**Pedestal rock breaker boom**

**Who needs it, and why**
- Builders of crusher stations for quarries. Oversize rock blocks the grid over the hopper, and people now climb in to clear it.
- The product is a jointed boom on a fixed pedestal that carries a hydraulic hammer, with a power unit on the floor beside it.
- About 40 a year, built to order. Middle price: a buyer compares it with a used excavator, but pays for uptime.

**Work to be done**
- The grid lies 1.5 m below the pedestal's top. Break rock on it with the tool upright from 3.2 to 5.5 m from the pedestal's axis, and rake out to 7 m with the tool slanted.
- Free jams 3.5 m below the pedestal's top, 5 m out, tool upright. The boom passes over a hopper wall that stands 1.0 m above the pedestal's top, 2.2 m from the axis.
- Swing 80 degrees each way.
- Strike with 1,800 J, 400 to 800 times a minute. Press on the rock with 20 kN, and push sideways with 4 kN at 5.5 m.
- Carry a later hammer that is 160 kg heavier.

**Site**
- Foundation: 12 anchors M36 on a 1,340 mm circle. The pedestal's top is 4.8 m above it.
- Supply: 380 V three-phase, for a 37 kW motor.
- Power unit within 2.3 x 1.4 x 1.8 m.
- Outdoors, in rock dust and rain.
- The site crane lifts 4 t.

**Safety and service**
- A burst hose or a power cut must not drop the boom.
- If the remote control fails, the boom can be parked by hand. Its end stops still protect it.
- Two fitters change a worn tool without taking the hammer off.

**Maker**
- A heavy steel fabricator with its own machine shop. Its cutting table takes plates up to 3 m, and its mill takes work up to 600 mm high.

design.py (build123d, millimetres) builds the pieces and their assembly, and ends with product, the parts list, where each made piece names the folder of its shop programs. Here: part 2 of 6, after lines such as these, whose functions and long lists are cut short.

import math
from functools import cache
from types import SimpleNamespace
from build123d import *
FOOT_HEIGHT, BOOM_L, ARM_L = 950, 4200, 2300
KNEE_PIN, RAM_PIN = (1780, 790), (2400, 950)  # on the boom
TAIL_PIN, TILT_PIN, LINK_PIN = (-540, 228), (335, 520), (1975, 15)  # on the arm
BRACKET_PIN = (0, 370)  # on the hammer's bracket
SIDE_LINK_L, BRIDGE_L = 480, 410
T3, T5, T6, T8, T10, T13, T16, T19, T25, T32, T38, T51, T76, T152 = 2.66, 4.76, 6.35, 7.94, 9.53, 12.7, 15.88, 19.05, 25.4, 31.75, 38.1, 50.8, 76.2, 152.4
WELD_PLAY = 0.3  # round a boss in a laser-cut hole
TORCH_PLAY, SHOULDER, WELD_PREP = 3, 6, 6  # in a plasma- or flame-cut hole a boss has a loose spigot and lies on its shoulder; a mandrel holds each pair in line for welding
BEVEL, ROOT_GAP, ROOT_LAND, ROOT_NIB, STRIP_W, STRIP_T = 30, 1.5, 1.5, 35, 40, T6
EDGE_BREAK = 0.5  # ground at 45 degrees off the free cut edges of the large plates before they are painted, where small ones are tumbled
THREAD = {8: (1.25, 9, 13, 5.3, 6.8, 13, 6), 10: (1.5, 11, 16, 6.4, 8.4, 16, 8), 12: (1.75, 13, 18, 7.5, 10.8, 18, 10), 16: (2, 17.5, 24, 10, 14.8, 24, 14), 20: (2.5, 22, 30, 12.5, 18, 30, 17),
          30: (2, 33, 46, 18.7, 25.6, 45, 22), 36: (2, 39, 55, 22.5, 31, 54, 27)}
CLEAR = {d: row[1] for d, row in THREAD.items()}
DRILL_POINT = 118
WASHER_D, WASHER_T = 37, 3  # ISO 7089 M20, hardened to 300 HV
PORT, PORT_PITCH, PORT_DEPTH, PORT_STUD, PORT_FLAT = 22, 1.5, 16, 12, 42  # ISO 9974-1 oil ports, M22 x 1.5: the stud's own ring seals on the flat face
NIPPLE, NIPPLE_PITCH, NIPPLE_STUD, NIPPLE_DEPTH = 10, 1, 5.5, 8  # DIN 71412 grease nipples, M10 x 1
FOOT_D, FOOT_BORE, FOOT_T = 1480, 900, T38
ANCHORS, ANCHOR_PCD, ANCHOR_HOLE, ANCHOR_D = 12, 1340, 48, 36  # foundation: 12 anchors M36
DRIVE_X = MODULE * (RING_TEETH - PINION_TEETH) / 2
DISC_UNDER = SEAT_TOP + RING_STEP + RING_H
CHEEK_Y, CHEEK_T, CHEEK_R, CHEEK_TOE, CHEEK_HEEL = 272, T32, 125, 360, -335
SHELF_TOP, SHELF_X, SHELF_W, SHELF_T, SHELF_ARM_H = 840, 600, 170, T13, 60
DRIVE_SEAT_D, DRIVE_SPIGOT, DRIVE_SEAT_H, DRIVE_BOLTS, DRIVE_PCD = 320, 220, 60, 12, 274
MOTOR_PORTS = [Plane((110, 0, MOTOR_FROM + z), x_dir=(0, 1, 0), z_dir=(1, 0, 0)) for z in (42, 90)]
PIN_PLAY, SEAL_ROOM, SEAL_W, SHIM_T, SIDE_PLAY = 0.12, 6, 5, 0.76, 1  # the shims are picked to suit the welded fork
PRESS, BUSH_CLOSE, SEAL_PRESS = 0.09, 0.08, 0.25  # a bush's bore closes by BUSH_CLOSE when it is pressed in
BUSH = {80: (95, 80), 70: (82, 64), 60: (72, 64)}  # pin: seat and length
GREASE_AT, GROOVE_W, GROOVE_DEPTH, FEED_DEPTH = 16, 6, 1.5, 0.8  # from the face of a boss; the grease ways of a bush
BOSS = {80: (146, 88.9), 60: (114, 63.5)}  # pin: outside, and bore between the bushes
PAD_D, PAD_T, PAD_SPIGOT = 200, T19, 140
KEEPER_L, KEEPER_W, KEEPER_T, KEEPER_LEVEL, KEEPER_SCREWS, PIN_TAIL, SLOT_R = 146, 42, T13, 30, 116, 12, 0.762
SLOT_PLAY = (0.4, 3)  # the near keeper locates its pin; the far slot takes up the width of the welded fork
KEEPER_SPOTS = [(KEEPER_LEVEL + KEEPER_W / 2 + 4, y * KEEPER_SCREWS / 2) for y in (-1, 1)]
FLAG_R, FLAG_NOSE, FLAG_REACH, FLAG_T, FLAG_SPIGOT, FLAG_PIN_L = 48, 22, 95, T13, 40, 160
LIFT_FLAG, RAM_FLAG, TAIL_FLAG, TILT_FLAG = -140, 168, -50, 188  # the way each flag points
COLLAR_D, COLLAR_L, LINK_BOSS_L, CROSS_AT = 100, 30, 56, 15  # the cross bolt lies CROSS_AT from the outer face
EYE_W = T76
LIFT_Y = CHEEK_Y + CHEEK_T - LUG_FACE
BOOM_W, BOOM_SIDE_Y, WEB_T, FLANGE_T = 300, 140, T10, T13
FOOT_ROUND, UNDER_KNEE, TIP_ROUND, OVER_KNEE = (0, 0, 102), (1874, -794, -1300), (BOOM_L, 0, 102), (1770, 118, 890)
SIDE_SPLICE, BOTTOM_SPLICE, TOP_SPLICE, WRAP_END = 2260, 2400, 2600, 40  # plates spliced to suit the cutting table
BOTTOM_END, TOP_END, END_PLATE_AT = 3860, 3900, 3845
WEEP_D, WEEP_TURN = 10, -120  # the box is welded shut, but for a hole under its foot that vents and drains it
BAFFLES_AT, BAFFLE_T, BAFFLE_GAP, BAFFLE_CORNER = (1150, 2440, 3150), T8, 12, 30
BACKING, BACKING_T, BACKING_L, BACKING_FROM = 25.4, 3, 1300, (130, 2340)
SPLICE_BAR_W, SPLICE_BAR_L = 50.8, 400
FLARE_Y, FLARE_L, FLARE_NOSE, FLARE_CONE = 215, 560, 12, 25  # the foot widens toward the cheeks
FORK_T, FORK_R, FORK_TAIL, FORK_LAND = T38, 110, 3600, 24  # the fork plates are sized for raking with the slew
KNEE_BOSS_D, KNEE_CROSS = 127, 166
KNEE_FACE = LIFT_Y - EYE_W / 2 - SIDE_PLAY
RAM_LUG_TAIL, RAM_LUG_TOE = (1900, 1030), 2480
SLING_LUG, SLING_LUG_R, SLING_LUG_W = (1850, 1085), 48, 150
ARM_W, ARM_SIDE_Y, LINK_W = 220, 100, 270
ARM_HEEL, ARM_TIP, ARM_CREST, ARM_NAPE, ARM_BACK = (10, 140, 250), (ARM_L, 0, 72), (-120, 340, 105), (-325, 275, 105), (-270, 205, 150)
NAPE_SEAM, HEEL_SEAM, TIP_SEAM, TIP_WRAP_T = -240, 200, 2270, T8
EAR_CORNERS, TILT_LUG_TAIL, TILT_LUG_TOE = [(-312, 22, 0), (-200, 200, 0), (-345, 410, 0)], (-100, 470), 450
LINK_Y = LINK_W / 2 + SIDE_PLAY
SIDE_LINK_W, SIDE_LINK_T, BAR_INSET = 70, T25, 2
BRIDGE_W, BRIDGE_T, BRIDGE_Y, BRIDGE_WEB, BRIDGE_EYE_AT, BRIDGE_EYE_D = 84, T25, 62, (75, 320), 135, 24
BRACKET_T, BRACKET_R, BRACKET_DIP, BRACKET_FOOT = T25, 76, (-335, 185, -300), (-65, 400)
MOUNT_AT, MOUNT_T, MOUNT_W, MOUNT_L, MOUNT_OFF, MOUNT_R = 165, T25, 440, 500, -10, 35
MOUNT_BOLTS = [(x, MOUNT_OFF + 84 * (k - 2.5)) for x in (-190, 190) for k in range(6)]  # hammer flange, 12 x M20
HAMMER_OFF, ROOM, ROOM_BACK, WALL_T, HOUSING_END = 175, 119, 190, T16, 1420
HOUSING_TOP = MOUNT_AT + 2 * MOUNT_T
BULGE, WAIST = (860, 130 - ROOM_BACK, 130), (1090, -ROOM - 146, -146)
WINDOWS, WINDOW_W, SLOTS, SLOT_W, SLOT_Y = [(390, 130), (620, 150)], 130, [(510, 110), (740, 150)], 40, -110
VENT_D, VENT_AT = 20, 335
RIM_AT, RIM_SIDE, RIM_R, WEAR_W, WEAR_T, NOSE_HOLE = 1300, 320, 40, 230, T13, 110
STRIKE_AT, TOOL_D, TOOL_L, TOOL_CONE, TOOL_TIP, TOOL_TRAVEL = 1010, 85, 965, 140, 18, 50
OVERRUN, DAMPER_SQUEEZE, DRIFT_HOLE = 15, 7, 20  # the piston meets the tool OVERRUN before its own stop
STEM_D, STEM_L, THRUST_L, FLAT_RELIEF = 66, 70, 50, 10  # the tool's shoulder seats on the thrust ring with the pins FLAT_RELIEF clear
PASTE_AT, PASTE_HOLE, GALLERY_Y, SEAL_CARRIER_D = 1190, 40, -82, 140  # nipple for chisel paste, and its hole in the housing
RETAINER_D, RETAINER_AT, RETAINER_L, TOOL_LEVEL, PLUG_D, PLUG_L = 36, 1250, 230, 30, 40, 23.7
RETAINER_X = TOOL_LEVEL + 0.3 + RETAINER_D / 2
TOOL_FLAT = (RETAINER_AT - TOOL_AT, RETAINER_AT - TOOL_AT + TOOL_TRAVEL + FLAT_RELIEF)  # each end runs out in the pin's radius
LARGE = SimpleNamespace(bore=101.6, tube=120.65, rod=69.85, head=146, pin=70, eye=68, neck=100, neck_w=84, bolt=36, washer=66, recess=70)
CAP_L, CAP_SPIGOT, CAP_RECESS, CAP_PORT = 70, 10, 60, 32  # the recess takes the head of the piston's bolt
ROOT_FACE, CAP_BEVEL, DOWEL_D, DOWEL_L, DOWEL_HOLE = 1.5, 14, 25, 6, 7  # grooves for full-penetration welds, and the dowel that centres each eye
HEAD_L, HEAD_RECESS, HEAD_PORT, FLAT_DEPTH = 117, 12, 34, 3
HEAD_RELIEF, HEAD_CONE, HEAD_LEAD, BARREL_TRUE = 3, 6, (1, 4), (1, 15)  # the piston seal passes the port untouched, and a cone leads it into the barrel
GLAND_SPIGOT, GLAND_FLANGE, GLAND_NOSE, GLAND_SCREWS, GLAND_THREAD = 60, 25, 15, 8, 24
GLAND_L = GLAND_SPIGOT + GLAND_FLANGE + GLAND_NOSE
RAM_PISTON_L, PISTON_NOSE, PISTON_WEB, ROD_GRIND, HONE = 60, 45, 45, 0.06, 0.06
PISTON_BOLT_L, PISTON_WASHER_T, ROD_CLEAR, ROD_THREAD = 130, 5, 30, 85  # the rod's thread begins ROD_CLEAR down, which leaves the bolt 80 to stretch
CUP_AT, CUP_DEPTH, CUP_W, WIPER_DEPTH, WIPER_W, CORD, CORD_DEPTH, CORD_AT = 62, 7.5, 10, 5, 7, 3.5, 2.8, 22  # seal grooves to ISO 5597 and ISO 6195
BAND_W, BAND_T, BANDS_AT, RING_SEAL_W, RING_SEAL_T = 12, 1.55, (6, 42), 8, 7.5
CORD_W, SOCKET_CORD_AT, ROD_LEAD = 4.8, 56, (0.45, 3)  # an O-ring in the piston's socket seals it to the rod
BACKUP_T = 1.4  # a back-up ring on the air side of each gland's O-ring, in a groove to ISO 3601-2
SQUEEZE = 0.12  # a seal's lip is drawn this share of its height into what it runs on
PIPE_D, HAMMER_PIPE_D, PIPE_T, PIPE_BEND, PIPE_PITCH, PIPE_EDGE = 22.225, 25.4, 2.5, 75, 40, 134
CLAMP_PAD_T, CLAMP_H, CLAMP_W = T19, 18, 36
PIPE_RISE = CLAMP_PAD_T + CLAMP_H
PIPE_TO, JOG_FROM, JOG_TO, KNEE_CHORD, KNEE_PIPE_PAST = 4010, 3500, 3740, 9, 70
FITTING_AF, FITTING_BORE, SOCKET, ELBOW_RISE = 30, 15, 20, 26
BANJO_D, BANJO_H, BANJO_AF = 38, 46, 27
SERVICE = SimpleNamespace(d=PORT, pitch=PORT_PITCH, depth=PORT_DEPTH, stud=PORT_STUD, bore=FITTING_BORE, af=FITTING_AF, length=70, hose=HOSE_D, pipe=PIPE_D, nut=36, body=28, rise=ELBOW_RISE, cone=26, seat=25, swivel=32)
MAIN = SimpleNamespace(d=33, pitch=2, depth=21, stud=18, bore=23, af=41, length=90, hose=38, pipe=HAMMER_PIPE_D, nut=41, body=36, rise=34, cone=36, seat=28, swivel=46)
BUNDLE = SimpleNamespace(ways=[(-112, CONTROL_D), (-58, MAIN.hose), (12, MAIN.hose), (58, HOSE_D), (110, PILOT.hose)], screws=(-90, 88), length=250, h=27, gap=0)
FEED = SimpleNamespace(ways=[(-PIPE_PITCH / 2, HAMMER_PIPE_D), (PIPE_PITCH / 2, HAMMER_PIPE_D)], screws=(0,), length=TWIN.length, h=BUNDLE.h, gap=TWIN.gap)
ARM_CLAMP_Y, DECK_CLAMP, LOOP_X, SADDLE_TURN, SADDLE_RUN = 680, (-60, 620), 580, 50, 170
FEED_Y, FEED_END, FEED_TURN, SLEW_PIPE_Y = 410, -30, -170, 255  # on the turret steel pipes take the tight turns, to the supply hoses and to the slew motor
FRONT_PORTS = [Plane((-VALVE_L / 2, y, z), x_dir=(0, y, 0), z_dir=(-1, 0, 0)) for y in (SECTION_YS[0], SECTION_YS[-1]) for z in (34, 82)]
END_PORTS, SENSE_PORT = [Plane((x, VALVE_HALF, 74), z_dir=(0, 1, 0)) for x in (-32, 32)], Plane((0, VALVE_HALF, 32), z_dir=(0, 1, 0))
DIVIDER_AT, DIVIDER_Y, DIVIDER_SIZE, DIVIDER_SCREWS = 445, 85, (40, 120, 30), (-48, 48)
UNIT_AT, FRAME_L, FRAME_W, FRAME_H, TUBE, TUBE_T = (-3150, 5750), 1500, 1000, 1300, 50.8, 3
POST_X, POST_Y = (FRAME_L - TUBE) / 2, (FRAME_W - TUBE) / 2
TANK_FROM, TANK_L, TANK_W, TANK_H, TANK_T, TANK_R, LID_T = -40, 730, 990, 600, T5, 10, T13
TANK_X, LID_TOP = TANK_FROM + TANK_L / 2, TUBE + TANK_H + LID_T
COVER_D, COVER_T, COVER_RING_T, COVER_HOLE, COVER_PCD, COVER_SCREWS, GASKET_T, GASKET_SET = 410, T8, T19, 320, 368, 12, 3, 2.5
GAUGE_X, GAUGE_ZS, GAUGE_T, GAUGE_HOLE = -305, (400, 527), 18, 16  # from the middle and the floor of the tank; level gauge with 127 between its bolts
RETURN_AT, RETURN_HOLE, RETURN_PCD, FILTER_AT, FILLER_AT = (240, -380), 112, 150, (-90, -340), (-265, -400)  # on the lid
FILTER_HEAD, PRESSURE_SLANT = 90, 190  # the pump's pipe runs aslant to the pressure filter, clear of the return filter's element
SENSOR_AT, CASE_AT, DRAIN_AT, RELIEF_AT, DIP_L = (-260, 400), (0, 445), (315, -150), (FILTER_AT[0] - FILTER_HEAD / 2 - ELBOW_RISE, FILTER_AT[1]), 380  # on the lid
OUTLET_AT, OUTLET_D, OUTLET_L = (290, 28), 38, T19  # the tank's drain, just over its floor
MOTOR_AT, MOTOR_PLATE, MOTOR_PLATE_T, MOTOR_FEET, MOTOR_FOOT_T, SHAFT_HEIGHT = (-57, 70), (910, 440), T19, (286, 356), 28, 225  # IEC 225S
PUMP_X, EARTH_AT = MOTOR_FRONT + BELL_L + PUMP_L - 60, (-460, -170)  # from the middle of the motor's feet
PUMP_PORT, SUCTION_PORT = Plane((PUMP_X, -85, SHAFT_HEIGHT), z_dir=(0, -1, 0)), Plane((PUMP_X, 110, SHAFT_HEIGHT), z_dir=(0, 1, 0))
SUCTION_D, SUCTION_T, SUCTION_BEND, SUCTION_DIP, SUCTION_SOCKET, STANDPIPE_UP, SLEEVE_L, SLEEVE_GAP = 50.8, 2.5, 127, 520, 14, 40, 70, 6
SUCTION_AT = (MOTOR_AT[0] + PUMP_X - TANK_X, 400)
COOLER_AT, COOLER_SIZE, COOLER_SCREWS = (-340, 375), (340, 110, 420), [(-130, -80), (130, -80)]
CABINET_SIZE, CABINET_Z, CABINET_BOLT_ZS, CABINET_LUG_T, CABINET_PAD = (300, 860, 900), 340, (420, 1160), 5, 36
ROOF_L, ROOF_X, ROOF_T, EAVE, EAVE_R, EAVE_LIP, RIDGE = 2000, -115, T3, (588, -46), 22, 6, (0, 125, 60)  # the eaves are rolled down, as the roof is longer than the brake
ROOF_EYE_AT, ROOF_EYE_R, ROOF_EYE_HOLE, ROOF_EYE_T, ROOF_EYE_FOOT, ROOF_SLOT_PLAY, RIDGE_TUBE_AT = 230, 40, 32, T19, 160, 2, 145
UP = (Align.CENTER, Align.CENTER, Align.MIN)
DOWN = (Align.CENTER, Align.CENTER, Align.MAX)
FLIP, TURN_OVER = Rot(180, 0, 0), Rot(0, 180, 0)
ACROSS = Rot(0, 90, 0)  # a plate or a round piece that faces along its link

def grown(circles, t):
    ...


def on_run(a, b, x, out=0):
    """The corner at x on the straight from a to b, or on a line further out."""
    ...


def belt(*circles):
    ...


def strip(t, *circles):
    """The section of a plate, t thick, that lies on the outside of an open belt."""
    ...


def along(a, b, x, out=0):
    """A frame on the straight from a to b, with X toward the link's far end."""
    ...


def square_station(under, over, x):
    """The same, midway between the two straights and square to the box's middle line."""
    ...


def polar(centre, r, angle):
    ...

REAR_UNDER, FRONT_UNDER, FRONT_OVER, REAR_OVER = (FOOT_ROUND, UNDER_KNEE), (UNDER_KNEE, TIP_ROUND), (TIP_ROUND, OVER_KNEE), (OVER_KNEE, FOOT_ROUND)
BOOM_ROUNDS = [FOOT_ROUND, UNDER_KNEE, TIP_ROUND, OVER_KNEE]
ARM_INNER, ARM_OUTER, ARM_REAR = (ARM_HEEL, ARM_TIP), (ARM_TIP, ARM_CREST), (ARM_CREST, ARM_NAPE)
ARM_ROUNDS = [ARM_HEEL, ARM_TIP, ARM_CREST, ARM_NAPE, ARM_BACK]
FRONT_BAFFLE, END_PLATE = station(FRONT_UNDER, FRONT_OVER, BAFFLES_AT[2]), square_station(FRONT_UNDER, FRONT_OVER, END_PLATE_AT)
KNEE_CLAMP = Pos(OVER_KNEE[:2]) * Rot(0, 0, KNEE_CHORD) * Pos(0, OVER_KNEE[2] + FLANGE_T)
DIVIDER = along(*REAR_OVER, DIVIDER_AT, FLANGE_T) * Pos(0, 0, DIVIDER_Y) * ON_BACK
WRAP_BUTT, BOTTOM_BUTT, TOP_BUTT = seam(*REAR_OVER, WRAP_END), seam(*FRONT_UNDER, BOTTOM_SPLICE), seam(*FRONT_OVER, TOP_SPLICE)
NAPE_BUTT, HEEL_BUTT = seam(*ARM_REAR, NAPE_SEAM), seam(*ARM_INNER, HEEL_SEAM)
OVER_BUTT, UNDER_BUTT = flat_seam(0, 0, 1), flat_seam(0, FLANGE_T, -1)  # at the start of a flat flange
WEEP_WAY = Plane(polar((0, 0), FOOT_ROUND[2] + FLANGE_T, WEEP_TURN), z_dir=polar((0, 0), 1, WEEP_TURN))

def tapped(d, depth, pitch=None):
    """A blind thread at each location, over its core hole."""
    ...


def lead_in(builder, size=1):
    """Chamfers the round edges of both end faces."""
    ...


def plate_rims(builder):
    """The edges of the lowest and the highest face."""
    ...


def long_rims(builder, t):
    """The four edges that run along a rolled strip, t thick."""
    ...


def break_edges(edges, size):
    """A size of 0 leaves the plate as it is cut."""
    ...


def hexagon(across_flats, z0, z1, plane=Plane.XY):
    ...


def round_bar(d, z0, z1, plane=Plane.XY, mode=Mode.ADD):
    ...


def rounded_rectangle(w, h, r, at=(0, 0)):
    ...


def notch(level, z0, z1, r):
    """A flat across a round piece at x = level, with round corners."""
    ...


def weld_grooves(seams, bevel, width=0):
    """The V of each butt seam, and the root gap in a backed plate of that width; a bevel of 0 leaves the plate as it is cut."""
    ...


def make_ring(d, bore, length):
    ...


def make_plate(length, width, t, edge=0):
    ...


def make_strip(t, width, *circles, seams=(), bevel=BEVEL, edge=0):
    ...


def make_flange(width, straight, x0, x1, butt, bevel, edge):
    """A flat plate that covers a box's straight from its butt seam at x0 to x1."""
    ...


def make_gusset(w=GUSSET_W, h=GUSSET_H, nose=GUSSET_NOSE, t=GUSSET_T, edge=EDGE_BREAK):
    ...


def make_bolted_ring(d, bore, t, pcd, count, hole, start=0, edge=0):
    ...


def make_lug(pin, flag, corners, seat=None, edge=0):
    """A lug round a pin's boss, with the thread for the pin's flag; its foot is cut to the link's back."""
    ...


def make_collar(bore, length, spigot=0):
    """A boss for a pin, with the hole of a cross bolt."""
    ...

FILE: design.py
def make_link_boss():
    return make_collar(60, LINK_BOSS_L)


def make_bracket_boss():
    return make_collar(60, LINK_BOSS_L, BAR_INSET + BRACKET_T)


def make_knee_collar():
    return make_collar(LARGE.pin + 0.2, COLLAR_L)


def make_bush_boss(pin, length, ends=(1, -1)):
    """A boss with a seat for a dust seal at both ends, and for a bush with its grease way at each of the ends named."""
    (d, bore), (seat, bush) = BOSS[pin], BUSH[pin]
    with BuildPart() as boss:
        Cylinder(d / 2, length)
        Hole(bore / 2)
        for end in (1, -1):
            with Locations((0, 0, end * length / 2)):
                Hole(seat / 2, bush * (end in ends) + SEAL_ROOM)
        lead_in(boss)
        for end in ends:
            way = Plane((0, 0, end * (length / 2 - GREASE_AT)), z_dir=(0, 1, 0))
            round_bar(NIPPLE, d / 2 - NIPPLE_DEPTH, d, way, Mode.SUBTRACT)
            round_bar(NIPPLE - NIPPLE_PITCH, 0, d, way, Mode.SUBTRACT)
    return boss.part


FOOT_BOSS_L, PIVOT_BOSS_L = 2 * (CHEEK_Y - SIDE_PLAY), 2 * (BOOM_SIDE_Y - SIDE_PLAY)
FORK_BOSS_L = LINK_W / 2 - EYE_W / 2 - SIDE_PLAY


def make_foot_boss():
    return make_bush_boss(80, FOOT_BOSS_L)


def make_pivot_boss():
    return make_bush_boss(80, PIVOT_BOSS_L)


def make_long_boss():
    return make_bush_boss(60, LINK_W)


def make_short_boss():
    return make_bush_boss(60, FORK_BOSS_L, ends=(1,))


def make_knee_boss():
    """It runs through both side plates in one piece, so that no weld crosses the lift cylinders' moment."""
    with BuildPart() as boss:
        Cylinder(KNEE_BOSS_D / 2, 2 * KNEE_FACE)
        Hole(LARGE.pin / 2)
        lead_in(boss)
        with Locations(Pos(0, 0, KNEE_CROSS) * ACROSS, Pos(0, 0, -KNEE_CROSS) * ACROSS):
            Hole(CLEAR[12] / 2)
    return boss.part


def feed_flat(pin):
    """From and to, along a bush, and its distance from the axis."""
    seat, length = BUSH[pin]
    return -(length + GROOVE_W) / 2, SEAL_ROOM - GREASE_AT, (seat + PRESS) / 2 - FEED_DEPTH


def make_bush(pin):
    """z = 0 is its outer end. A groove round it takes the grease however it is turned; a flat and a hole lead it to a groove in the middle of the bore."""
    (seat, length), (z0, z1, level) = BUSH[pin], feed_flat(pin)
    with BuildPart() as bush:
        Cylinder((seat + PRESS) / 2, length, align=DOWN)
        Hole((pin + BUSH_CLOSE) / 2)
        lead_in(bush, 0.8)
        with BuildSketch(Plane.XZ), Locations((seat / 2, z1), (pin / 2, -length / 2)):
            Rectangle(2 * GROOVE_DEPTH, GROOVE_W)
        revolve(axis=Axis.Z, mode=Mode.SUBTRACT)
        with Locations((level, 0, z0)):
            Box(seat, seat, z1 - z0, align=(Align.MIN, Align.CENTER, Align.MIN), mode=Mode.SUBTRACT)
        round_bar(4, 0, seat, Plane((0, 0, -length / 2), z_dir=(1, 0, 0)), Mode.SUBTRACT)
    return bush.part


def make_shim(pin):
    return make_ring(BOSS[pin][0], pin + 1, SHIM_T)


def make_pin(d, half, cross=(), slots=(), start=0):
    """A pin with holes for cross bolts, or slots for keepers, at both ends; its round face begins at the angle start."""
    with BuildPart() as pin:
        Cylinder((d - PIN_PLAY) / 2, 2 * half, rotation=(0, 0, start))
        lead_in(pin, 3)
        for z in cross:
            with Locations(Pos(0, 0, z) * ACROSS, Pos(0, 0, -z) * ACROSS):
                Hole(CLEAR[12] / 2)
        for slot in slots:
            notch(KEEPER_LEVEL, *slot, SLOT_R)
    return pin.part


FOOT_PAD, FORK_PAD = CHEEK_Y + CHEEK_T + PAD_T, BOOM_SIDE_Y + FORK_T + PAD_T  # outer faces
FOOT_SLOTS, PIVOT_SLOTS = ([(z - play, z + KEEPER_T + play) for z, play in zip((-face - KEEPER_T, face), SLOT_PLAY)] for face in (FOOT_PAD, FORK_PAD))
KNEE_COLLAR_Y = LIFT_Y + EYE_W / 2 + SIDE_PLAY


def make_foot_pin():
    return make_pin(80, FOOT_SLOTS[1][1] + PIN_TAIL, slots=FOOT_SLOTS)


def make_pivot_pin():
    return make_pin(80, PIVOT_SLOTS[1][1] + PIN_TAIL, slots=PIVOT_SLOTS, start=180)


def make_knee_pin():
    return make_pin(LARGE.pin, KNEE_COLLAR_Y + COLLAR_L + 6, (KNEE_CROSS, KNEE_COLLAR_Y + COLLAR_L - CROSS_AT))


def make_link_pin():
    return make_pin(60, LINK_Y + LINK_BOSS_L + 6, (LINK_Y + LINK_BOSS_L - CROSS_AT,))


def make_flag_pin(d):
    """z = 0 is the shoulder on which its flag is welded."""
    with BuildPart() as pin:
        Cylinder((d - PIN_PLAY) / 2, FLAG_PIN_L, align=DOWN)
        chamfer(pin.edges().sort_by(Axis.Z)[0], 3)
        Cylinder(FLAG_SPIGOT / 2, FLAG_T + 7, align=UP)
        chamfer(pin.edges().sort_by(Axis.Z)[-1], 1)
    return pin.part


def make_flag():
    with BuildPart() as flag:
        extrude(belt((0, 0, FLAG_R), (FLAG_REACH, 0, FLAG_NOSE)), amount=FLAG_T)
        Hole(FLAG_SPIGOT / 2 + 0.2)
        with Locations((FLAG_REACH, 0)):
            Hole(CLEAR[16] / 2)
    return flag.part


def make_keeper():
    with BuildPart() as keeper:
        extrude(rounded_rectangle(KEEPER_W, KEEPER_L, 6, (KEEPER_LEVEL + 0.3 + KEEPER_W / 2, 0)), amount=KEEPER_T)
        with Locations(*KEEPER_SPOTS):
            Hole(CLEAR[12] / 2)
    return keeper.part


# Boom

def make_boom_rear_side():
    with BuildPart() as side:
        extrude(belt(FOOT_ROUND, UNDER_KNEE, on_run(*FRONT_UNDER, SIDE_SPLICE), on_run(*FRONT_OVER, SIDE_SPLICE), OVER_KNEE), amount=WEB_T)
        Hole((BOSS[80][0] + WELD_PLAY) / 2)
        with Locations(KNEE_PIN):
            Hole((KNEE_BOSS_D + WELD_PLAY) / 2)
    return side.part


def make_boom_front_side():
    with BuildPart() as side:
        extrude(belt(on_run(*FRONT_UNDER, SIDE_SPLICE), on_run(*FRONT_UNDER, BOTTOM_END), on_run(*FRONT_OVER, TOP_END), on_run(*FRONT_OVER, SIDE_SPLICE)), amount=WEB_T)
    return side.part


def make_boom_rear_bottom(bevel=BEVEL, edge=EDGE_BREAK):
    with BuildPart() as bottom:
        extrude(strip(FLANGE_T, on_run(*REAR_OVER, WRAP_END), FOOT_ROUND, UNDER_KNEE, on_run(*FRONT_UNDER, BOTTOM_SPLICE)), amount=BOOM_W / 2, both=True)
        break_edges(long_rims(bottom, FLANGE_T), edge)
        weld_grooves([WRAP_BUTT, BOTTOM_BUTT], bevel, BOOM_W)
        round_bar(WEEP_D, -2 * FLANGE_T, 1, WEEP_WAY, Mode.SUBTRACT)
    return bottom.part


def make_boom_front_bottom(bevel=BEVEL, edge=EDGE_BREAK):
    return make_flange(BOOM_W, FRONT_UNDER, BOTTOM_SPLICE, BOTTOM_END, UNDER_BUTT, bevel, edge)


def make_boom_rear_top(bevel=BEVEL, edge=EDGE_BREAK):
    with BuildPart() as top:
        extrude(strip(FLANGE_T, on_run(*FRONT_OVER, TOP_SPLICE), OVER_KNEE, on_run(*REAR_OVER, WRAP_END)), amount=BOOM_W / 2, both=True)
        break_edges(long_rims(top, FLANGE_T), edge)
        weld_grooves([WRAP_BUTT, TOP_BUTT], bevel, BOOM_W)
        with Locations(*(DIVIDER * Pos(0, y) for y in DIVIDER_SCREWS)):
            Hole(8 / 2, 2 * FLANGE_T)
    return top.part


def make_boom_front_top(bevel=BEVEL, edge=EDGE_BREAK):
    return make_flange(BOOM_W, FRONT_OVER, TOP_SPLICE, TOP_END, OVER_BUTT, bevel, edge)


def make_baffle(side_y, depth):
    with BuildPart() as baffle:
        Box(2 * (side_y - WEB_T), round(depth) - 2 * BAFFLE_GAP, BAFFLE_T, align=UP)
        chamfer(baffle.edges().filter_by(Axis.Z), BAFFLE_CORNER)
    return baffle.part


def make_foot_collar():
    """It blends the foot's boss into the side plate, at z = 0."""
    r, bore, length = FOOT_ROUND[2] - WELD_PLAY / 2, (BOSS[80][0] + WELD_PLAY) / 2, FLARE_Y - BOOM_SIDE_Y
    with BuildPart() as collar:
        with BuildSketch(Plane.XZ):
            Polygon((bore, 0), (r, 0), (r, length), (bore + 4, length + FLARE_CONE), (bore, length + FLARE_CONE), align=None)
        revolve(axis=Axis.Z)
        lead_in(collar)
    return collar.part


def make_foot_wing(edge=EDGE_BREAK):
    """It widens a flange out over the foot's collar."""
    return make_gusset(FLARE_Y - BOOM_W / 2, FLARE_L, FLARE_NOSE, FLANGE_T, edge)


def make_boom_end_plate():
    """It fills the box from flange to flange, and is welded all round."""
    return make_plate(2 * (BOOM_SIDE_Y - WEB_T), round(END_PLATE[1] - WELD_PLAY, 1), WEB_T)


def make_backing_angle():
    with BuildPart() as angle:
        with BuildSketch(Plane.YZ):
            Polygon((0, 0), (BACKING, 0), (BACKING, BACKING_T), (BACKING_T, BACKING_T), (BACKING_T, BACKING), (0, BACKING), align=None)
        extrude(amount=BACKING_L)
    return angle.part


def make_splice_bar():
    return make_plate(SPLICE_BAR_W, SPLICE_BAR_L, T6)


def make_splice_strip():
    """It backs a flange's splice between the corner angles, which back the rest."""
    return make_plate(2 * (BOOM_SIDE_Y - WEB_T - BACKING), STRIP_W, STRIP_T)


def make_foot_strip():
    return make_plate(2 * (BOOM_SIDE_Y - WEB_T), STRIP_W, STRIP_T)


def make_fork_plate(edge=EDGE_BREAK):
    """It is dressed flush with the edges of its side plate before the flanges go on, and their seams run on along it."""
    middle, depth = square_station(FRONT_UNDER, FRONT_OVER, FORK_TAIL)
    centre, lean = tuple(middle.position)[:2], middle.orientation.Z
    over, under = ((*polar(centre, depth / 2, lean + turn), 0) for turn in (90, -90))
    with BuildPart() as fork:
        extrude(belt(over, (*centre, depth / 2 - FORK_LAND), under, on_run(*FRONT_UNDER, BOTTOM_END + 20), (BOOM_L, 0, FORK_R), on_run(*FRONT_OVER, TOP_END + 20)), amount=FORK_T)
        break_edges(plate_rims(fork), edge)
        with Locations((BOOM_L, 0)):
            Hole((PAD_SPIGOT + TORCH_PLAY) / 2)
    return fork.part


def make_boom_lug(edge=EDGE_BREAK):
    return make_lug(RAM_PIN, RAM_FLAG, [(*RAM_LUG_TAIL, 0), (RAM_LUG_TAIL[0], KNEE_PIN[1], 0), on_run(*FRONT_OVER, RAM_LUG_TOE, -20)], BOOM_ROUNDS, edge)


def make_sling_lug(at, r, w, t, seat):
    with BuildPart() as lug:
        extrude(belt((at[0] - w / 2, at[1] - 2.5 * r, 0), (at[0] + w / 2, at[1] - 2.5 * r, 0), (*at, r)), amount=t / 2, both=True)
        extrude(belt(*seat), amount=t, both=True, mode=Mode.SUBTRACT)
        with Locations(at):
            Hole(r / 2)
    return lug.part


def make_boom_sling_lug():
    return make_sling_lug(SLING_LUG, SLING_LUG_R, SLING_LUG_W, T19, grown(BOOM_ROUNDS, FLANGE_T))


# Arm

def make_arm_side():
    with BuildPart() as side:
        extrude(belt(*ARM_ROUNDS), amount=WEB_T)
        Hole((BOSS[80][0] + WELD_PLAY) / 2)
        with Locations(LINK_PIN, (ARM_L, 0)):
            Hole((BOSS[60][0] + WELD_PLAY) / 2)
    return side.part


def make_arm_outer_flange(bevel=BEVEL, edge=EDGE_BREAK):
    return make_strip(FLANGE_T, ARM_W, on_run(*ARM_OUTER, TIP_SEAM), ARM_CREST, on_run(*ARM_REAR, NAPE_SEAM), seams=[NAPE_BUTT], bevel=bevel, edge=edge)


def make_arm_tail_plate(bevel=BEVEL, edge=EDGE_BREAK):
    return make_strip(FLANGE_T, ARM_W, on_run(*ARM_REAR, NAPE_SEAM), ARM_NAPE, ARM_BACK, ARM_HEEL, on_run(*ARM_INNER, HEEL_SEAM), seams=[NAPE_BUTT, HEEL_BUTT], bevel=bevel, edge=edge)


def make_arm_inner_flange(bevel=BEVEL, edge=EDGE_BREAK):
    return make_flange(ARM_W, ARM_INNER, HEEL_SEAM, TIP_SEAM, UNDER_BUTT, bevel, edge)


def make_arm_strip():
    return make_plate(2 * (ARM_SIDE_Y - WEB_T), STRIP_W, STRIP_T)


def make_arm_tip_wrap(edge=EDGE_BREAK):
    return make_strip(TIP_WRAP_T, ARM_W, on_run(*ARM_INNER, TIP_SEAM), ARM_TIP, on_run(*ARM_OUTER, TIP_SEAM), edge=edge)


def make_tail_ear(edge=EDGE_BREAK):
    return make_lug(TAIL_PIN, TAIL_FLAG, EAR_CORNERS, ARM_ROUNDS, edge)


def make_tilt_lug(edge=EDGE_BREAK):
    return make_lug(TILT_PIN, TILT_FLAG, [(*TILT_LUG_TAIL, 0), (TILT_LUG_TAIL[0], ARM_CREST[1], 0), on_run(*ARM_OUTER, TILT_LUG_TOE, -20)], ARM_ROUNDS, edge)


# Linkage and bracket

def make_link_bar(length, width, t, boss, edge):
    """A flat bar with a saddle for a boss at each end."""
    with BuildPart() as bar:
        Box(length, width, t, align=(Align.MIN, Align.CENTER, Align.MIN))
        break_edges(bar.edges().filter_by(Axis.X), edge)
        with Locations((0, 0), (length, 0)):
            Hole(boss / 2)
    return bar.part


def make_side_link(edge=EDGE_BREAK):
    return make_link_bar(SIDE_LINK_L, SIDE_LINK_W, SIDE_LINK_T, COLLAR_D, edge)


def make_bridge_bar(edge=EDGE_BREAK):
    return make_link_bar(BRIDGE_L, BRIDGE_W, BRIDGE_T, BOSS[60][0], edge)


def make_bridge_web():
    with BuildPart() as web:
        Box(BRIDGE_WEB[1] - BRIDGE_WEB[0], 2 * BRIDGE_Y, T16, align=UP)
        with Locations((BRIDGE_EYE_AT - sum(BRIDGE_WEB) / 2, 0)):
            Hole(BRIDGE_EYE_D / 2)  # for a hook, while the link is pinned
    return web.part


def make_bracket_cheek(edge=EDGE_BREAK):
    with BuildPart() as cheek:
        extrude(belt((MOUNT_AT, BRACKET_FOOT[0], 0), (MOUNT_AT, BRACKET_FOOT[1], 0), (*BRACKET_PIN, BRACKET_R), BRACKET_DIP, (0, 0, BRACKET_R)), amount=BRACKET_T)
        break_edges(plate_rims(cheek).sort_by(Axis.X)[:-2], edge)  # all but its foot
        with Locations((0, 0), BRACKET_PIN):
            Hole((COLLAR_D + TORCH_PLAY) / 2 - SHOULDER)
    return cheek.part


def make_mount_plate(opening=False, edge=EDGE_BREAK):
    with BuildPart() as plate:
        extrude(rounded_rectangle(MOUNT_W, MOUNT_L, MOUNT_R, (0, MOUNT_OFF)), amount=MOUNT_T)
        break_edges(plate_rims(plate), edge)
        with Locations(*MOUNT_BOLTS):
            Hole(CLEAR[20] / 2)
        if opening:
            extrude(rounded_rectangle(2 * ROOM, ROOM + ROOM_BACK, 6, (0, (ROOM - ROOM_BACK) / 2)), amount=MOUNT_T, mode=Mode.SUBTRACT)
    return plate.part


# Hammer housing and tool

BACK_LINE = [(HOUSING_TOP, -ROOM_BACK, 0), BULGE, WAIST, (HOUSING_END, -ROOM, 0)]


def make_housing_side(edge=EDGE_BREAK):
    with BuildPart() as side:
        extrude(belt((HOUSING_TOP, -ROOM_BACK - WALL_T, 0), *grown((BULGE, WAIST), WALL_T), (HOUSING_END, -ROOM - WALL_T, 0), (HOUSING_END, ROOM + WALL_T, 0), (HOUSING_TOP, ROOM + WALL_T, 0)), amount=WALL_T)
        with BuildSketch():
            for x, length in SLOTS:
                with Locations((x, SLOT_Y)):
                    SlotOverall(length, SLOT_W)
        extrude(amount=WALL_T, mode=Mode.SUBTRACT)
        break_edges(plate_rims(side), edge)
    return side.part


def make_housing_back(edge=EDGE_BREAK):
    with BuildPart() as back:
        extrude(strip(WALL_T, *BACK_LINE), amount=ROOM, both=True)
        break_edges(long_rims(back, WALL_T), edge)
        for x, length in WINDOWS:
            extrude(Plane.XZ * rounded_rectangle(length, WINDOW_W, 35, (x, 0)), amount=2 * ROOM_BACK, mode=Mode.SUBTRACT)
        with Locations(*(Pos(RETAINER_AT, 0, z) * Rot(90, 0, 0) for z in (-RETAINER_X, RETAINER_X))):
            Hole(DRIFT_HOLE / 2)  # a drift drives the retaining pins out
        with Locations(Pos(PASTE_AT, 0) * Rot(90, 0, 0)):
            Hole(PASTE_HOLE / 2)
        break_edges([rim for face in back.faces().filter_by(Plane.XZ) if face.normal_at().Y < 0 for rim in face.inner_wires().edges()], edge)
    return back.part


def make_housing_front(edge=EDGE_BREAK):
    with BuildPart() as front:
        Box(2 * ROOM, HOUSING_END - HOUSING_TOP, WALL_T, align=(Align.CENTER, Align.MIN, Align.MIN))
        with Locations((0, RETAINER_AT - HOUSING_TOP)), GridLocations(2 * RETAINER_X, 0, 2, 1):
            Hole(PLUG_D / 2)
        with Locations((0, VENT_AT - HOUSING_TOP)), GridLocations(2 * RETAINER_X, 0, 2, 1):
            Hole(VENT_D / 2)
        break_edges(plate_rims(front) - front.edges().filter_by(Axis.X), edge)  # its ends are welded
    return front.part


def make_housing_rim(edge=EDGE_BREAK):
    with BuildPart() as rim:
        extrude(rounded_rectangle(RIM_SIDE, RIM_SIDE, RIM_R), amount=WALL_T)
        break_edges(plate_rims(rim), edge)
        Box(2 * (ROOM + WALL_T) + WELD_PLAY, 2 * (ROOM + WALL_T) + WELD_PLAY, WALL_T, align=UP, mode=Mode.SUBTRACT)
    return rim.part


def make_wear_plate():
    return make_plate(HOUSING_END - RIM_AT - WALL_T, WEAR_W, WEAR_T)


def make_housing_nose(edge=EDGE_BREAK):
    with BuildPart() as nose:
        extrude(rounded_rectangle(RIM_SIDE, RIM_SIDE, RIM_R), amount=MOUNT_T)
        Hole(NOSE_HOLE / 2)
        break_edges(plate_rims(nose), edge)
    return nose.part

def make_tool():
    """z = 0 is the face that the piston strikes."""
    with BuildPart() as tool:
        with BuildSketch(Plane.XZ):
            Polygon((0, 0), (STEM_D / 2 - 3, 0), (STEM_D / 2, 3), (STEM_D / 2, STEM_L - (TOOL_D - STEM_D) / 2), (TOOL_D / 2, STEM_L), (TOOL_D / 2, TOOL_L - TOOL_CONE), (TOOL_TIP / 2, TOOL_L), (0, TOOL_L), align=None)
        revolve(axis=Axis.Z)
        for side in (1, -1):
            notch(side * TOOL_LEVEL, TOOL_FLAT[0] - RETAINER_D / 2, TOOL_FLAT[1] + RETAINER_D / 2, RETAINER_D / 2)
    return tool.part


def make_retaining_pin():
    with BuildPart() as pin:
        Cylinder(RETAINER_D / 2, RETAINER_L, align=UP)
        lead_in(pin, 2)
    return pin.part


# Cylinders

def eye_outline(size, length):
    return belt((0, 0, size.eye), (length, -size.neck_w / 2, 0), (length, size.neck_w / 2, 0))


def neck_line(size):
    """Radius and x of the eye's turned end: the dowel, the root face, and the cone of the groove that the weld fills to the rod's full section."""
    dowel, tip, out = DOWEL_D / 2 - 0.1, size.neck + DOWEL_L, size.eye + 10
    return [(dowel - 1, tip), (dowel, tip - 1), (dowel, size.neck), (dowel + ROOT_FACE, size.neck), (out, size.neck - out + dowel + ROOT_FACE)]


def make_eye(size):
    turned = [(x, r) for r, x in neck_line(size)]
    with BuildPart() as eye:
        extrude(eye_outline(size, size.neck + DOWEL_L), amount=EYE_W / 2, both=True)
        Hole(BUSH[size.pin][0] / 2)
        chamfer(eye.edges().filter_by(GeomType.CIRCLE).group_by(Axis.Z)[-1].sort_by(SortBy.RADIUS)[0], 1)
        revolve(Face(Wire.make_polygon([*turned, (turned[0][0], turned[-1][1])])), Axis.X, mode=Mode.SUBTRACT)
        way = Plane((0, 0, EYE_W / 2 - GREASE_AT), z_dir=(-1, 0, 0))
        round_bar(NIPPLE, size.eye - NIPPLE_DEPTH, size.eye, way, Mode.SUBTRACT)
        round_bar(NIPPLE - NIPPLE_PITCH, 0, size.eye, way, Mode.SUBTRACT)
    return eye.part


def side_port(d, z):
    """An oil port on a milled flat, from +X to the middle of a round piece."""
    with Locations((d / 2 - FLAT_DEPTH, 0, z)):
        Box(d, d, PORT_FLAT, align=(Align.MIN, Align.CENTER, Align.CENTER), mode=Mode.SUBTRACT)
    round_bar(PORT, d / 2 - FLAT_DEPTH - PORT_DEPTH, d, Plane((0, 0, z), z_dir=(1, 0, 0)), Mode.SUBTRACT)
    round_bar(PORT - PORT_PITCH, 0, d, Plane((0, 0, z), z_dir=(1, 0, 0)), Mode.SUBTRACT)


def make_cap(size):
    """z = 0 is the face on which its eye is welded; its spigot backs the weld to the barrel."""
    r, spigot = size.tube / 2, size.bore / 2 - 0.2
    with BuildPart() as cap:
        with BuildSketch(Plane.XZ):
            Polygon((0, 0), (r, 0), (r, CAP_L - CAP_BEVEL), (size.bore / 2 + ROOT_FACE, CAP_L), (spigot, CAP_L), (spigot, CAP_L + CAP_SPIGOT), (0, CAP_L + CAP_SPIGOT), align=None)
        revolve(axis=Axis.Z)
        lead_in(cap)
        with Locations((0, 0, CAP_L + CAP_SPIGOT)):
            Hole(size.recess / 2, CAP_RECESS)
        Hole(DOWEL_D / 2, DOWEL_HOLE)
        side_port(size.tube, CAP_PORT)
    return cap.part


def barrel_length(ram):
    return CAP_SPIGOT + RAM_PISTON_L + ram.stroke


def rod_length(ram):
    return ram.closed - 2 * ram.size.neck - CAP_L - CAP_SPIGOT - PISTON_WEB


def head_bore(size):
    return size.bore + HEAD_RELIEF


def gland_pcd(size):
    return (head_bore(size) + size.head) / 2


def make_barrel(ram):
    """The head's end is ground true to the honed bore, and has a lead-in for the piston."""
    r, bore, length = ram.size.tube / 2, (ram.size.bore + HONE) / 2, barrel_length(ram)
    true, step = r - BARREL_TRUE[0] / 2, length - BARREL_TRUE[1]
    with BuildPart() as barrel:
        with BuildSketch(Plane.XZ):
            Polygon((bore, 0), (r, 0), (r, step), (true, step), (true, length), (bore + ROD_LEAD[0], length), (bore, length - ROD_LEAD[1]), align=None)
        revolve(axis=Axis.Z)
    return barrel.part


def make_head(size):
    r, seat, mouth, bore = size.head / 2, (size.tube - BARREL_TRUE[0] + 0.05) / 2, size.bore / 2 + 0.2, head_bore(size) / 2
    with BuildPart() as head:
        with BuildSketch(Plane.XZ):
            Polygon((seat + 1, 0), (r - 1, 0), (r, 1), (r, HEAD_L - 1), (r - 1, HEAD_L), (bore + HEAD_LEAD[0], HEAD_L), (bore, HEAD_L - HEAD_LEAD[1]), (bore, HEAD_RECESS + 2 + HEAD_CONE),
                    (mouth, HEAD_RECESS + 2), (mouth, HEAD_RECESS), (seat, HEAD_RECESS), (seat, 1), align=None)
        revolve(axis=Axis.Z)
        with Locations((0, 0, HEAD_L)), PolarLocations(gland_pcd(size) / 2, GLAND_SCREWS, 180 / GLAND_SCREWS):
            tapped(12, GLAND_THREAD)
        side_port(size.head, HEAD_PORT)
    return head.part


def make_gland(size):
    """z = 0 is the end of its spigot, which stops the piston."""
    with BuildPart() as gland:
        Cylinder(head_bore(size) / 2 - 0.03, GLAND_SPIGOT, align=UP)
        round_bar(size.head, GLAND_SPIGOT, GLAND_SPIGOT + GLAND_FLANGE)
        chamfer(gland.edges().filter_by(GeomType.CIRCLE).group_by(SortBy.RADIUS)[-1], EDGE_BREAK)
        Cylinder(size.rod / 2 + 14, GLAND_L, align=UP)
        Hole(size.rod / 2 + 0.04)
        with Locations((0, 0, GLAND_L)):
            Hole(size.rod / 2 + WIPER_DEPTH, WIPER_W)
        lead_in(gland)
        round_bar(size.rod + 2 * CUP_DEPTH, CUP_AT - 0.2, CUP_AT + CUP_W, mode=Mode.SUBTRACT)
        with BuildSketch(Plane.XZ), Locations((head_bore(size) / 2, CORD_AT + BACKUP_T / 2)):
            Rectangle(2 * CORD_DEPTH, CORD_W + BACKUP_T)
        revolve(axis=Axis.Z, mode=Mode.SUBTRACT)
        with PolarLocations(gland_pcd(size) / 2, GLAND_SCREWS, 180 / GLAND_SCREWS):
            Hole(CLEAR[12] / 2)
    return gland.part


def make_piston(size):
    with BuildPart() as piston:
        Cylinder(size.bore / 2 - 0.3, RAM_PISTON_L, align=UP)
        Cylinder(size.rod / 2 + 8, RAM_PISTON_L + PISTON_NOSE, align=UP)
        Hole(CLEAR[size.bolt] / 2)
        round_bar(size.rod, PISTON_WEB, RAM_PISTON_L + PISTON_NOSE, mode=Mode.SUBTRACT)
        chamfer(piston.edges().filter_by(GeomType.CIRCLE).group_by(Axis.Z)[-1] + [piston.edges().group_by(Axis.Z)[0].sort_by(SortBy.RADIUS)[-1]], 1)
        with BuildSketch(Plane.XZ):
            with Locations(*((size.bore / 2, z + BAND_W / 2) for z in BANDS_AT)):
                Rectangle(2 * BAND_T, BAND_W)
            with Locations((size.bore / 2, RAM_PISTON_L / 2)):
                Rectangle(2 * RING_SEAL_T, RING_SEAL_W)
            with Locations((size.rod / 2, SOCKET_CORD_AT)):
                Rectangle(2 * CORD_DEPTH, CORD_W)
        revolve(axis=Axis.Z, mode=Mode.SUBTRACT)
    return piston.part


def make_rod(ram):
    """z = 0 is the end on which the piston is clamped."""
    r, length = (ram.size.rod - ROD_GRIND) / 2, rod_length(ram)
    with BuildPart() as rod:
        with BuildSketch(Plane.XZ):
            Polygon((0, 0), (r - ROD_LEAD[0], 0), (r, ROD_LEAD[1]), (r, length), (0, length), align=None)
        revolve(axis=Axis.Z)
        with Locations(FLIP):
            tapped(ram.size.bolt, ROD_THREAD)
        with Locations(Pos(0, 0, ROD_CLEAR) * FLIP):
            CounterSinkHole(ram.size.bolt / 2, CLEAR[ram.size.bolt] / 2, ROD_CLEAR, DRILL_POINT)
        with Locations((0, 0, length)):
            Hole(DOWEL_D / 2, DOWEL_HOLE)
    return rod.part


# Pipes and their clamps

def kink(a, b):
    """Where the pipes turn from slope a to slope b over the knee."""
    return polar(OVER_KNEE, (OVER_KNEE[2] + FLANGE_T + PIPE_RISE) / math.cos(math.radians(a - b) / 2), 90 + (a + b) / 2)


def boom_pipe_line(line, side=0):
    """Corners of a pipe: to the boom's tip, stepping out to that side, or to the knee if side is 0."""
    rear, front = along(*REAR_OVER, line.start, FLANGE_T + PIPE_RISE), along(*FRONT_OVER, PIPE_TO)
    corners = [rear.position, Vector(kink(rear.orientation.Z, KNEE_CHORD))]
    if not side:
        return [*corners, (KNEE_CLAMP * Pos(KNEE_PIPE_PAST, PIPE_RISE)).position]
    steps = ((JOG_FROM, 0), (JOG_TO, line.jog), (PIPE_TO, line.jog))
    return [*corners, Vector(kink(KNEE_CHORD, front.orientation.Z)), *(Vector(*on_run(*FRONT_OVER, x, FLANGE_T + PIPE_RISE)[:2], side * z) for x, z in steps)]


def make_bent_pipe(line, d, wall, radius):
    with BuildPart() as pipe:
        with BuildLine() as path:
            FilletPolyline(*line, radius=radius)
        with BuildSketch(Plane(line[0], z_dir=line[1] - line[0])):
            Circle(d / 2)
            Circle(d / 2 - wall, mode=Mode.SUBTRACT)
        sweep(path=path.wire())
    return pipe.part


def make_boom_pipe(line, side=0):
    return make_bent_pipe(boom_pipe_line(line, side), line.size.pipe, PIPE_T, PIPE_BEND)


def pipe_seat(port, size=SERVICE, elbow=False):
    """Where a pipe ends in the fitting on a port."""
    return (port.location * fitting_mouth(elbow, size).location * Pos(0, 0, size.body / 2 + 2)).position


def feed_line(k):
    """From the valve's supply (0) or return port, forward beside the far cheek, and back to its hose."""
    start, nest = pipe_seat(END_PORTS[k], MAIN), FEED.ways[k][0]
    lane, turn, way = FEED_Y + nest, FEED_TURN + nest - SHELF_X, ARM_CLAMP_Y + BUNDLE.ways[2 - k][0]
    return [start, *(Vector(x, y, start.Z) for x, y in ((start.X, lane), (turn, lane), (turn, way), (FEED_END - SHELF_X, way)))]


def make_feed_pipe(k):
    return make_bent_pipe(feed_line(k), MAIN.pipe, PIPE_T, PIPE_BEND)


def slew_line():
    """From the valve's last section to the slew motor."""
    valve, motor = pipe_seat(FRONT_PORTS[2], elbow=True), pipe_seat(MOTOR_PORTS[0], elbow=True) + Vector(DRIVE_X - SHELF_X, 0, DISC_UNDER + DRIVE_SEAT_H - SHELF_TOP)
    return [valve, Vector(valve.X, SLEW_PIPE_Y, valve.Z), Vector(motor.X, SLEW_PIPE_Y, motor.Z), motor]


def make_slew_pipe():
    return make_bent_pipe(slew_line(), PIPE_D, PIPE_T, PIPE_BEND)


def make_straight_pipe(length, d=PIPE_D):
    return make_ring(d, d - 2 * PIPE_T, length)


def make_clamp_pad(clamp):
    with BuildPart() as pad:
        Box(clamp.length, CLAMP_W, CLAMP_PAD_T, align=UP)
        with Locations(*((x, 0) for x in clamp.screws)):
            Hole(8 / 2)
    return pad.part


# Power unit

def make_frame_tube(length):
    with BuildPart() as tube:
        with BuildSketch():
            RectangleRounded(TUBE, TUBE, 2 * TUBE_T)
            RectangleRounded(TUBE - 2 * TUBE_T, TUBE - 2 * TUBE_T, TUBE_T, mode=Mode.SUBTRACT)
        extrude(amount=length)
    return tube.part


def make_cabinet_pad():
    with BuildPart() as pad:
        Box(CABINET_PAD, CABINET_PAD, T13, align=UP)
        Hole(10 / 2)
    return pad.part


def make_gauge_pad():
    with BuildPart() as pad:
        extrude(rounded_rectangle(48, GAUGE_ZS[1] - GAUGE_ZS[0] + 48, 12), amount=T13)
        with GridLocations(0, GAUGE_ZS[1] - GAUGE_ZS[0], 1, 2):
            Hole(10 / 2)
    return pad.part


RAIL_L, TIE_L, BAY_L, RIDGE_TUBE_L = FRAME_L - 2 * TUBE, FRAME_W - 2 * TUBE, TANK_FROM + FRAME_L / 2 - TUBE, 2 * POST_X - ROOF_EYE_T
TANK_LINE = [(TANK_T - TANK_W / 2, TANK_H, 0), *((x * (TANK_W / 2 - TANK_T - TANK_R), TANK_T + TANK_R, TANK_R) for x in (-1, 1)), (TANK_W / 2 - TANK_T, TANK_H, 0)]
ROOF_LINE = [(*EAVE, EAVE_R), RIDGE, (-EAVE[0], EAVE[1], EAVE_R)]
ROOF_SLOTS, ROOF_SLOT_W = [x - ROOF_X for x in (-POST_X, POST_X)], ROOF_EYE_T + ROOF_SLOT_PLAY
FILTER_SCREWS, FILTER_Z = [(0, -55), (0, 55)], MOTOR_PLATE_T + SHAFT_HEIGHT


def make_tank_shell(edge=EDGE_BREAK):
    """Front, floor and back in one; the front is at -X."""
    front = Plane((-TANK_W / 2, 0, 0), x_dir=(0, 0, 1), z_dir=(-1, 0, 0))
    with BuildPart() as shell:
        extrude(strip(TANK_T, *TANK_LINE), amount=TANK_L / 2, both=True)
        break_edges([rim for rim in long_rims(shell, TANK_T) if not belt(*TANK_LINE).is_inside((rim.center().X, rim.center().Y))], edge)  # the inner edges are welded
        with Locations(front):
            with Locations((0, TANK_H / 2)):
                Hole(COVER_HOLE / 2, 2 * TANK_T)
            with Locations(*((GAUGE_X, z) for z in GAUGE_ZS)):
                Hole(GAUGE_HOLE / 2, 2 * TANK_T)
            with Locations(OUTLET_AT):
                Hole((PORT - PORT_PITCH) / 2, 2 * TANK_T)
    return shell.part


def make_drain_boss():
    return make_ring(OUTLET_D, PORT, OUTLET_L)


def make_tank_end():
    with BuildPart() as end:
        extrude(belt(*TANK_LINE), amount=TANK_T)
    return end.part


def make_tank_lid(edge=EDGE_BREAK):
    with BuildPart() as lid:
        Box(TANK_L, TANK_W, LID_T, align=UP)
        break_edges(lid.edges().group_by(Axis.Z)[-1], edge)
        with Locations(RETURN_AT):
            Hole(RETURN_HOLE / 2)
            with PolarLocations(RETURN_PCD / 2, 4):
                Hole(10 / 2)
        with Locations(FILLER_AT, SENSOR_AT, CASE_AT, DRAIN_AT, RELIEF_AT):
            Hole(PORT / 2)
        with Locations(SUCTION_AT):
            Hole((SUCTION_D + WELD_PLAY) / 2)
        with Locations(FILTER_AT), Locations(*FILTER_SCREWS):
            Hole(10 / 2)
    return lid.part


SUCTION_RISE, SUCTION_REACH = MOTOR_PLATE_T + SHAFT_HEIGHT, SUCTION_AT[1] - MOTOR_AT[1] - SUCTION_PORT.origin.Y - SUCTION_SOCKET
SUCTION_LINE = [Vector(0, 0, STANDPIPE_UP + SLEEVE_GAP), Vector(0, 0, SUCTION_RISE), Vector(0, -SUCTION_REACH, SUCTION_RISE)]


def make_standpipe():
    return make_ring(SUCTION_D, SUCTION_D - 2 * SUCTION_T, SUCTION_DIP + STANDPIPE_UP)


def make_suction_pipe():
    """From the standpipe to the pump; z = 0 is the top of the lid."""
    return make_bent_pipe(SUCTION_LINE, SUCTION_D, SUCTION_T, SUCTION_BEND)


def pressure_line():
    """From the pump to the pressure filter, over the lid."""
    pump, inlet = pipe_seat(PUMP_PORT, MAIN) + Vector(MOTOR_AT[0] - TANK_X, MOTOR_AT[1], MOTOR_PLATE_T), pipe_seat(FILTER_PORTS[0], MAIN) + Vector(FILTER_AT)
    return [pump, Vector(pump.X, inlet.Y + PRESSURE_SLANT, FILTER_Z), Vector(pump.X - PRESSURE_SLANT, inlet.Y, FILTER_Z), inlet]


def make_pressure_pipe():
    return make_bent_pipe(pressure_line(), MAIN.pipe, PIPE_T, PIPE_BEND)


def make_relief_pipe():
    return make_straight_pipe(FILTER_Z - 2 * RELIEF_FOOT)


def make_cover_ring():
    return make_bolted_ring(COVER_D, COVER_HOLE, COVER_RING_T, COVER_PCD, COVER_SCREWS, 10)


def make_cover_gasket():
    return make_bolted_ring(COVER_D, COVER_HOLE, GASKET_T, COVER_PCD, COVER_SCREWS, CLEAR[10])


def make_tank_cover(edge=EDGE_BREAK):
    return make_bolted_ring(COVER_D, 0, COVER_T, COVER_PCD, COVER_SCREWS, CLEAR[10], edge=edge)


def make_motor_plate(edge=EDGE_BREAK):
    with BuildPart() as plate:
        with Locations((-FRAME_L / 2 - MOTOR_AT[0], 0)):
            Box(*MOTOR_PLATE, MOTOR_PLATE_T, align=(Align.MIN, Align.CENTER, Align.MIN))
        break_edges(plate_rims(plate), edge)
        with GridLocations(*MOTOR_FEET, 2, 2):
            Hole(16 / 2)
        with Locations(EARTH_AT):
            Hole(8 / 2)
    return plate.part


def make_cooler_plate(edge=EDGE_BREAK):
    with BuildPart() as plate:
        Box(COOLER_SIZE[0], FRAME_W - 2 * COOLER_AT[1] - 20, T13, align=UP)
        break_edges(plate_rims(plate), edge)
        with Locations(*COOLER_SCREWS):
            Hole(10 / 2)
    return plate.part


def make_gable():
    with BuildPart() as gable:
        extrude(belt((-FRAME_W / 2, 0, 0), (FRAME_W / 2, 0, 0), on_run(*ROOF_LINE[:2], FRAME_W / 2), RIDGE, on_run(*ROOF_LINE[1:], -FRAME_W / 2)), amount=T5 / 2, both=True)
    return gable.part


def roof_slot():
    """The piece of the roof's section that a lifting eye takes up."""
    half = ROOF_EYE_R + ROOF_SLOT_PLAY / 2
    return strip(ROOF_T, on_run(*ROOF_LINE[:2], half), RIDGE, on_run(*ROOF_LINE[1:], -half))


def make_roof(edge=EDGE_BREAK):
    lips = [(side * (EAVE[0] + EAVE_R), EAVE[1] - EAVE_LIP, 0) for side in (1, -1)]
    with BuildPart() as roof:
        extrude(strip(ROOF_T, lips[0], *ROOF_LINE, lips[1]), amount=ROOF_L / 2, both=True)
        break_edges(plate_rims(roof) + roof.edges().filter_by(Axis.Z).group_by(Axis.Y)[0], edge)
        for z in ROOF_SLOTS:
            extrude(Pos(0, 0, z) * roof_slot(), amount=ROOF_SLOT_W / 2, both=True, mode=Mode.SUBTRACT)
    return roof.part


def make_roof_eye():
    """The roof lies on its shoulders."""
    shoulder = [(ROOF_EYE_FOOT / 2, 0, 0), *(on_run(*ROOF_LINE[:2], x) for x in (ROOF_EYE_FOOT / 2, ROOF_EYE_R))]
    with BuildPart() as eye:
        extrude(belt(*shoulder, (0, ROOF_EYE_AT, ROOF_EYE_R), *((-x, y, 0) for x, y, _ in reversed(shoulder))), amount=ROOF_EYE_T / 2, both=True)
        with Locations((0, ROOF_EYE_AT)):
            Hole(ROOF_EYE_HOLE / 2)
    return eye.part


# Bought: fasteners and fittings

def make_hex_bolt(d, length):
    with BuildPart() as bolt:
        Cylinder(d / 2, length, align=DOWN)
        chamfer(bolt.edges().sort_by(Axis.Z)[0], 0.6)
        hexagon(THREAD[d][2], 0, THREAD[d][3])
    return bolt.part


def make_socket_screw(d, length):
    with BuildPart() as screw:
        Cylinder(d / 2, length, align=DOWN)
        chamfer(screw.edges().sort_by(Axis.Z)[0], 0.6)
        Cylinder(THREAD[d][5] / 2, d, align=UP)
        with BuildSketch(Plane.XY.offset(d)):
            RegularPolygon(THREAD[d][6] / 2, 6, major_radius=False)
        extrude(amount=-0.55 * d, mode=Mode.SUBTRACT)
    return screw.part


def make_steel_lock_nut(d):
    with BuildPart() as nut:
        hexagon(THREAD[d][2], 0, 0.8 * d)
        round_bar(0.9 * THREAD[d][2], 0, d)  # the crown, pinched to grip the thread
        Hole(d / 2)
    return nut.part


def make_lock_nut(d):
    with BuildPart() as nut:
        hexagon(THREAD[d][2], 0, THREAD[d][4])
        round_bar(0.94 * THREAD[d][2], 0, THREAD[d][4] * 4 / 3)  # the nylon insert's collar
        Hole(d / 2)
    return nut.part


def make_washer():
    return make_ring(WASHER_D, 21, WASHER_T)


def make_piston_washer(size):
    return make_ring(size.washer, size.bolt + 1, PISTON_WASHER_T)


def make_anchor():
    """The end of a foundation bolt, with its washer and nut."""
    with BuildPart() as anchor:
        round_bar(ANCHOR_D, -FOOT_T, 60)
        round_bar(80, 0, 8)
        hexagon(55, 8, 39)
    return anchor.part


def make_nipple():
    with BuildPart() as nipple:
        with BuildSketch(Plane.XZ):
            Polygon((1.25, -NIPPLE_STUD), (NIPPLE / 2, -NIPPLE_STUD), (NIPPLE / 2, 0), (3, 3), (2.45, 5.8), (3.25, 6.8), (3.25, 7.9), (1.6, 10.5), (0, 10.5), (0, 3), (1.25, 3), align=None)
        revolve(axis=Axis.Z)
        hexagon(11, 0, 3)
    return nipple.part


def make_lip_seal(d, bore, width):
    """A U-section ring, open toward +Z."""
    wall, lip = (d - bore) / 8, (bore - SQUEEZE * (d - bore)) / 2
    with BuildPart() as seal:
        with BuildSketch(Plane.XZ):
            Polygon((bore / 2, 0), (d / 2, 0), (d / 2, width), (d / 2 - wall, width), ((d + bore) / 4, width / 2), (bore / 2 + wall, width), (lip, width), (lip, 0.7 * width), (bore / 2, 0.4 * width), align=None)
        revolve(axis=Axis.Z)
    return seal.part


def make_dust_seal(pin):
    return make_lip_seal(BUSH[pin][0] + SEAL_PRESS, pin, SEAL_W)


def make_rod_seal(size):
    return make_lip_seal(size.rod + 2 * CUP_DEPTH, size.rod, CUP_W)


def make_wiper(size):
    return make_lip_seal(size.rod + 2 * WIPER_DEPTH + SEAL_PRESS, size.rod, WIPER_W)


def make_piston_seal(size):
    return make_ring(size.bore + 2 * SQUEEZE * RING_SEAL_T, size.bore - 2 * RING_SEAL_T, RING_SEAL_W)


def make_wear_band(size):
    return make_ring(size.bore, size.bore - 2 * BAND_T, BAND_W)


def make_o_ring(bore):
    with BuildPart() as ring:
        Torus((bore + CORD) / 2, CORD / 2)
    return ring.part


def make_backup_ring(size):
    return make_ring(head_bore(size), head_bore(size) - 2 * CORD_DEPTH, BACKUP_T)


def make_fitting(inlet, outlet, elbow=False, size=SERVICE):
    """It starts with a "stud" for a port (seated at z = 0), a "banjo" eye or a "pipe" nut (the pipe ends at z = 0), and ends in a "pipe" nut or a crimped "hose" ferrule, along Z or, as an elbow, along X."""
    out, neck, bore = fitting_mouth(elbow, size), size.body / 2 + 2, min(size.bore, size.pipe - 2 * PIPE_T)
    with BuildPart() as fitting:
        if inlet == "stud":
            round_bar(size.d, -size.stud, 0)
            hexagon(size.af, 0, 10)
        elif inlet == "banjo":
            round_bar(BANJO_D, 0, BANJO_H)
        else:
            hexagon(size.nut, -SOCKET, 10)
        if elbow:
            Box(size.body, size.body, size.rise + size.body / 2, align=UP)
        round_bar(size.body - 4, 0, neck + 4, out)
        hexagon(size.af if outlet == "hose" else size.nut, neck, neck + SOCKET, out)
        if outlet == "hose":
            round_bar(size.hose + 7, neck + SOCKET, size.length, out)
            round_bar(size.hose, size.length - 28, size.length, out, Mode.SUBTRACT)
        else:
            round_bar(size.pipe, neck, neck + SOCKET, out, Mode.SUBTRACT)
        round_bar(bore, -8 * elbow, size.length, out, Mode.SUBTRACT)
        round_bar(bore - 1, -SOCKET, size.rise, mode=Mode.SUBTRACT)
        if inlet == "pipe":
            round_bar(size.pipe, -SOCKET, 0, mode=Mode.SUBTRACT)
        elif inlet == "banjo":
            banjo_bore()
    return fitting.part


def banjo_bore():
    """The way of a hollow screw, with a gallery round its cross hole."""
    round_bar(PORT + 0.4, 0, BANJO_H, mode=Mode.SUBTRACT)
    round_bar(PORT + 8, ELBOW_RISE - 9, ELBOW_RISE + 9, mode=Mode.SUBTRACT)
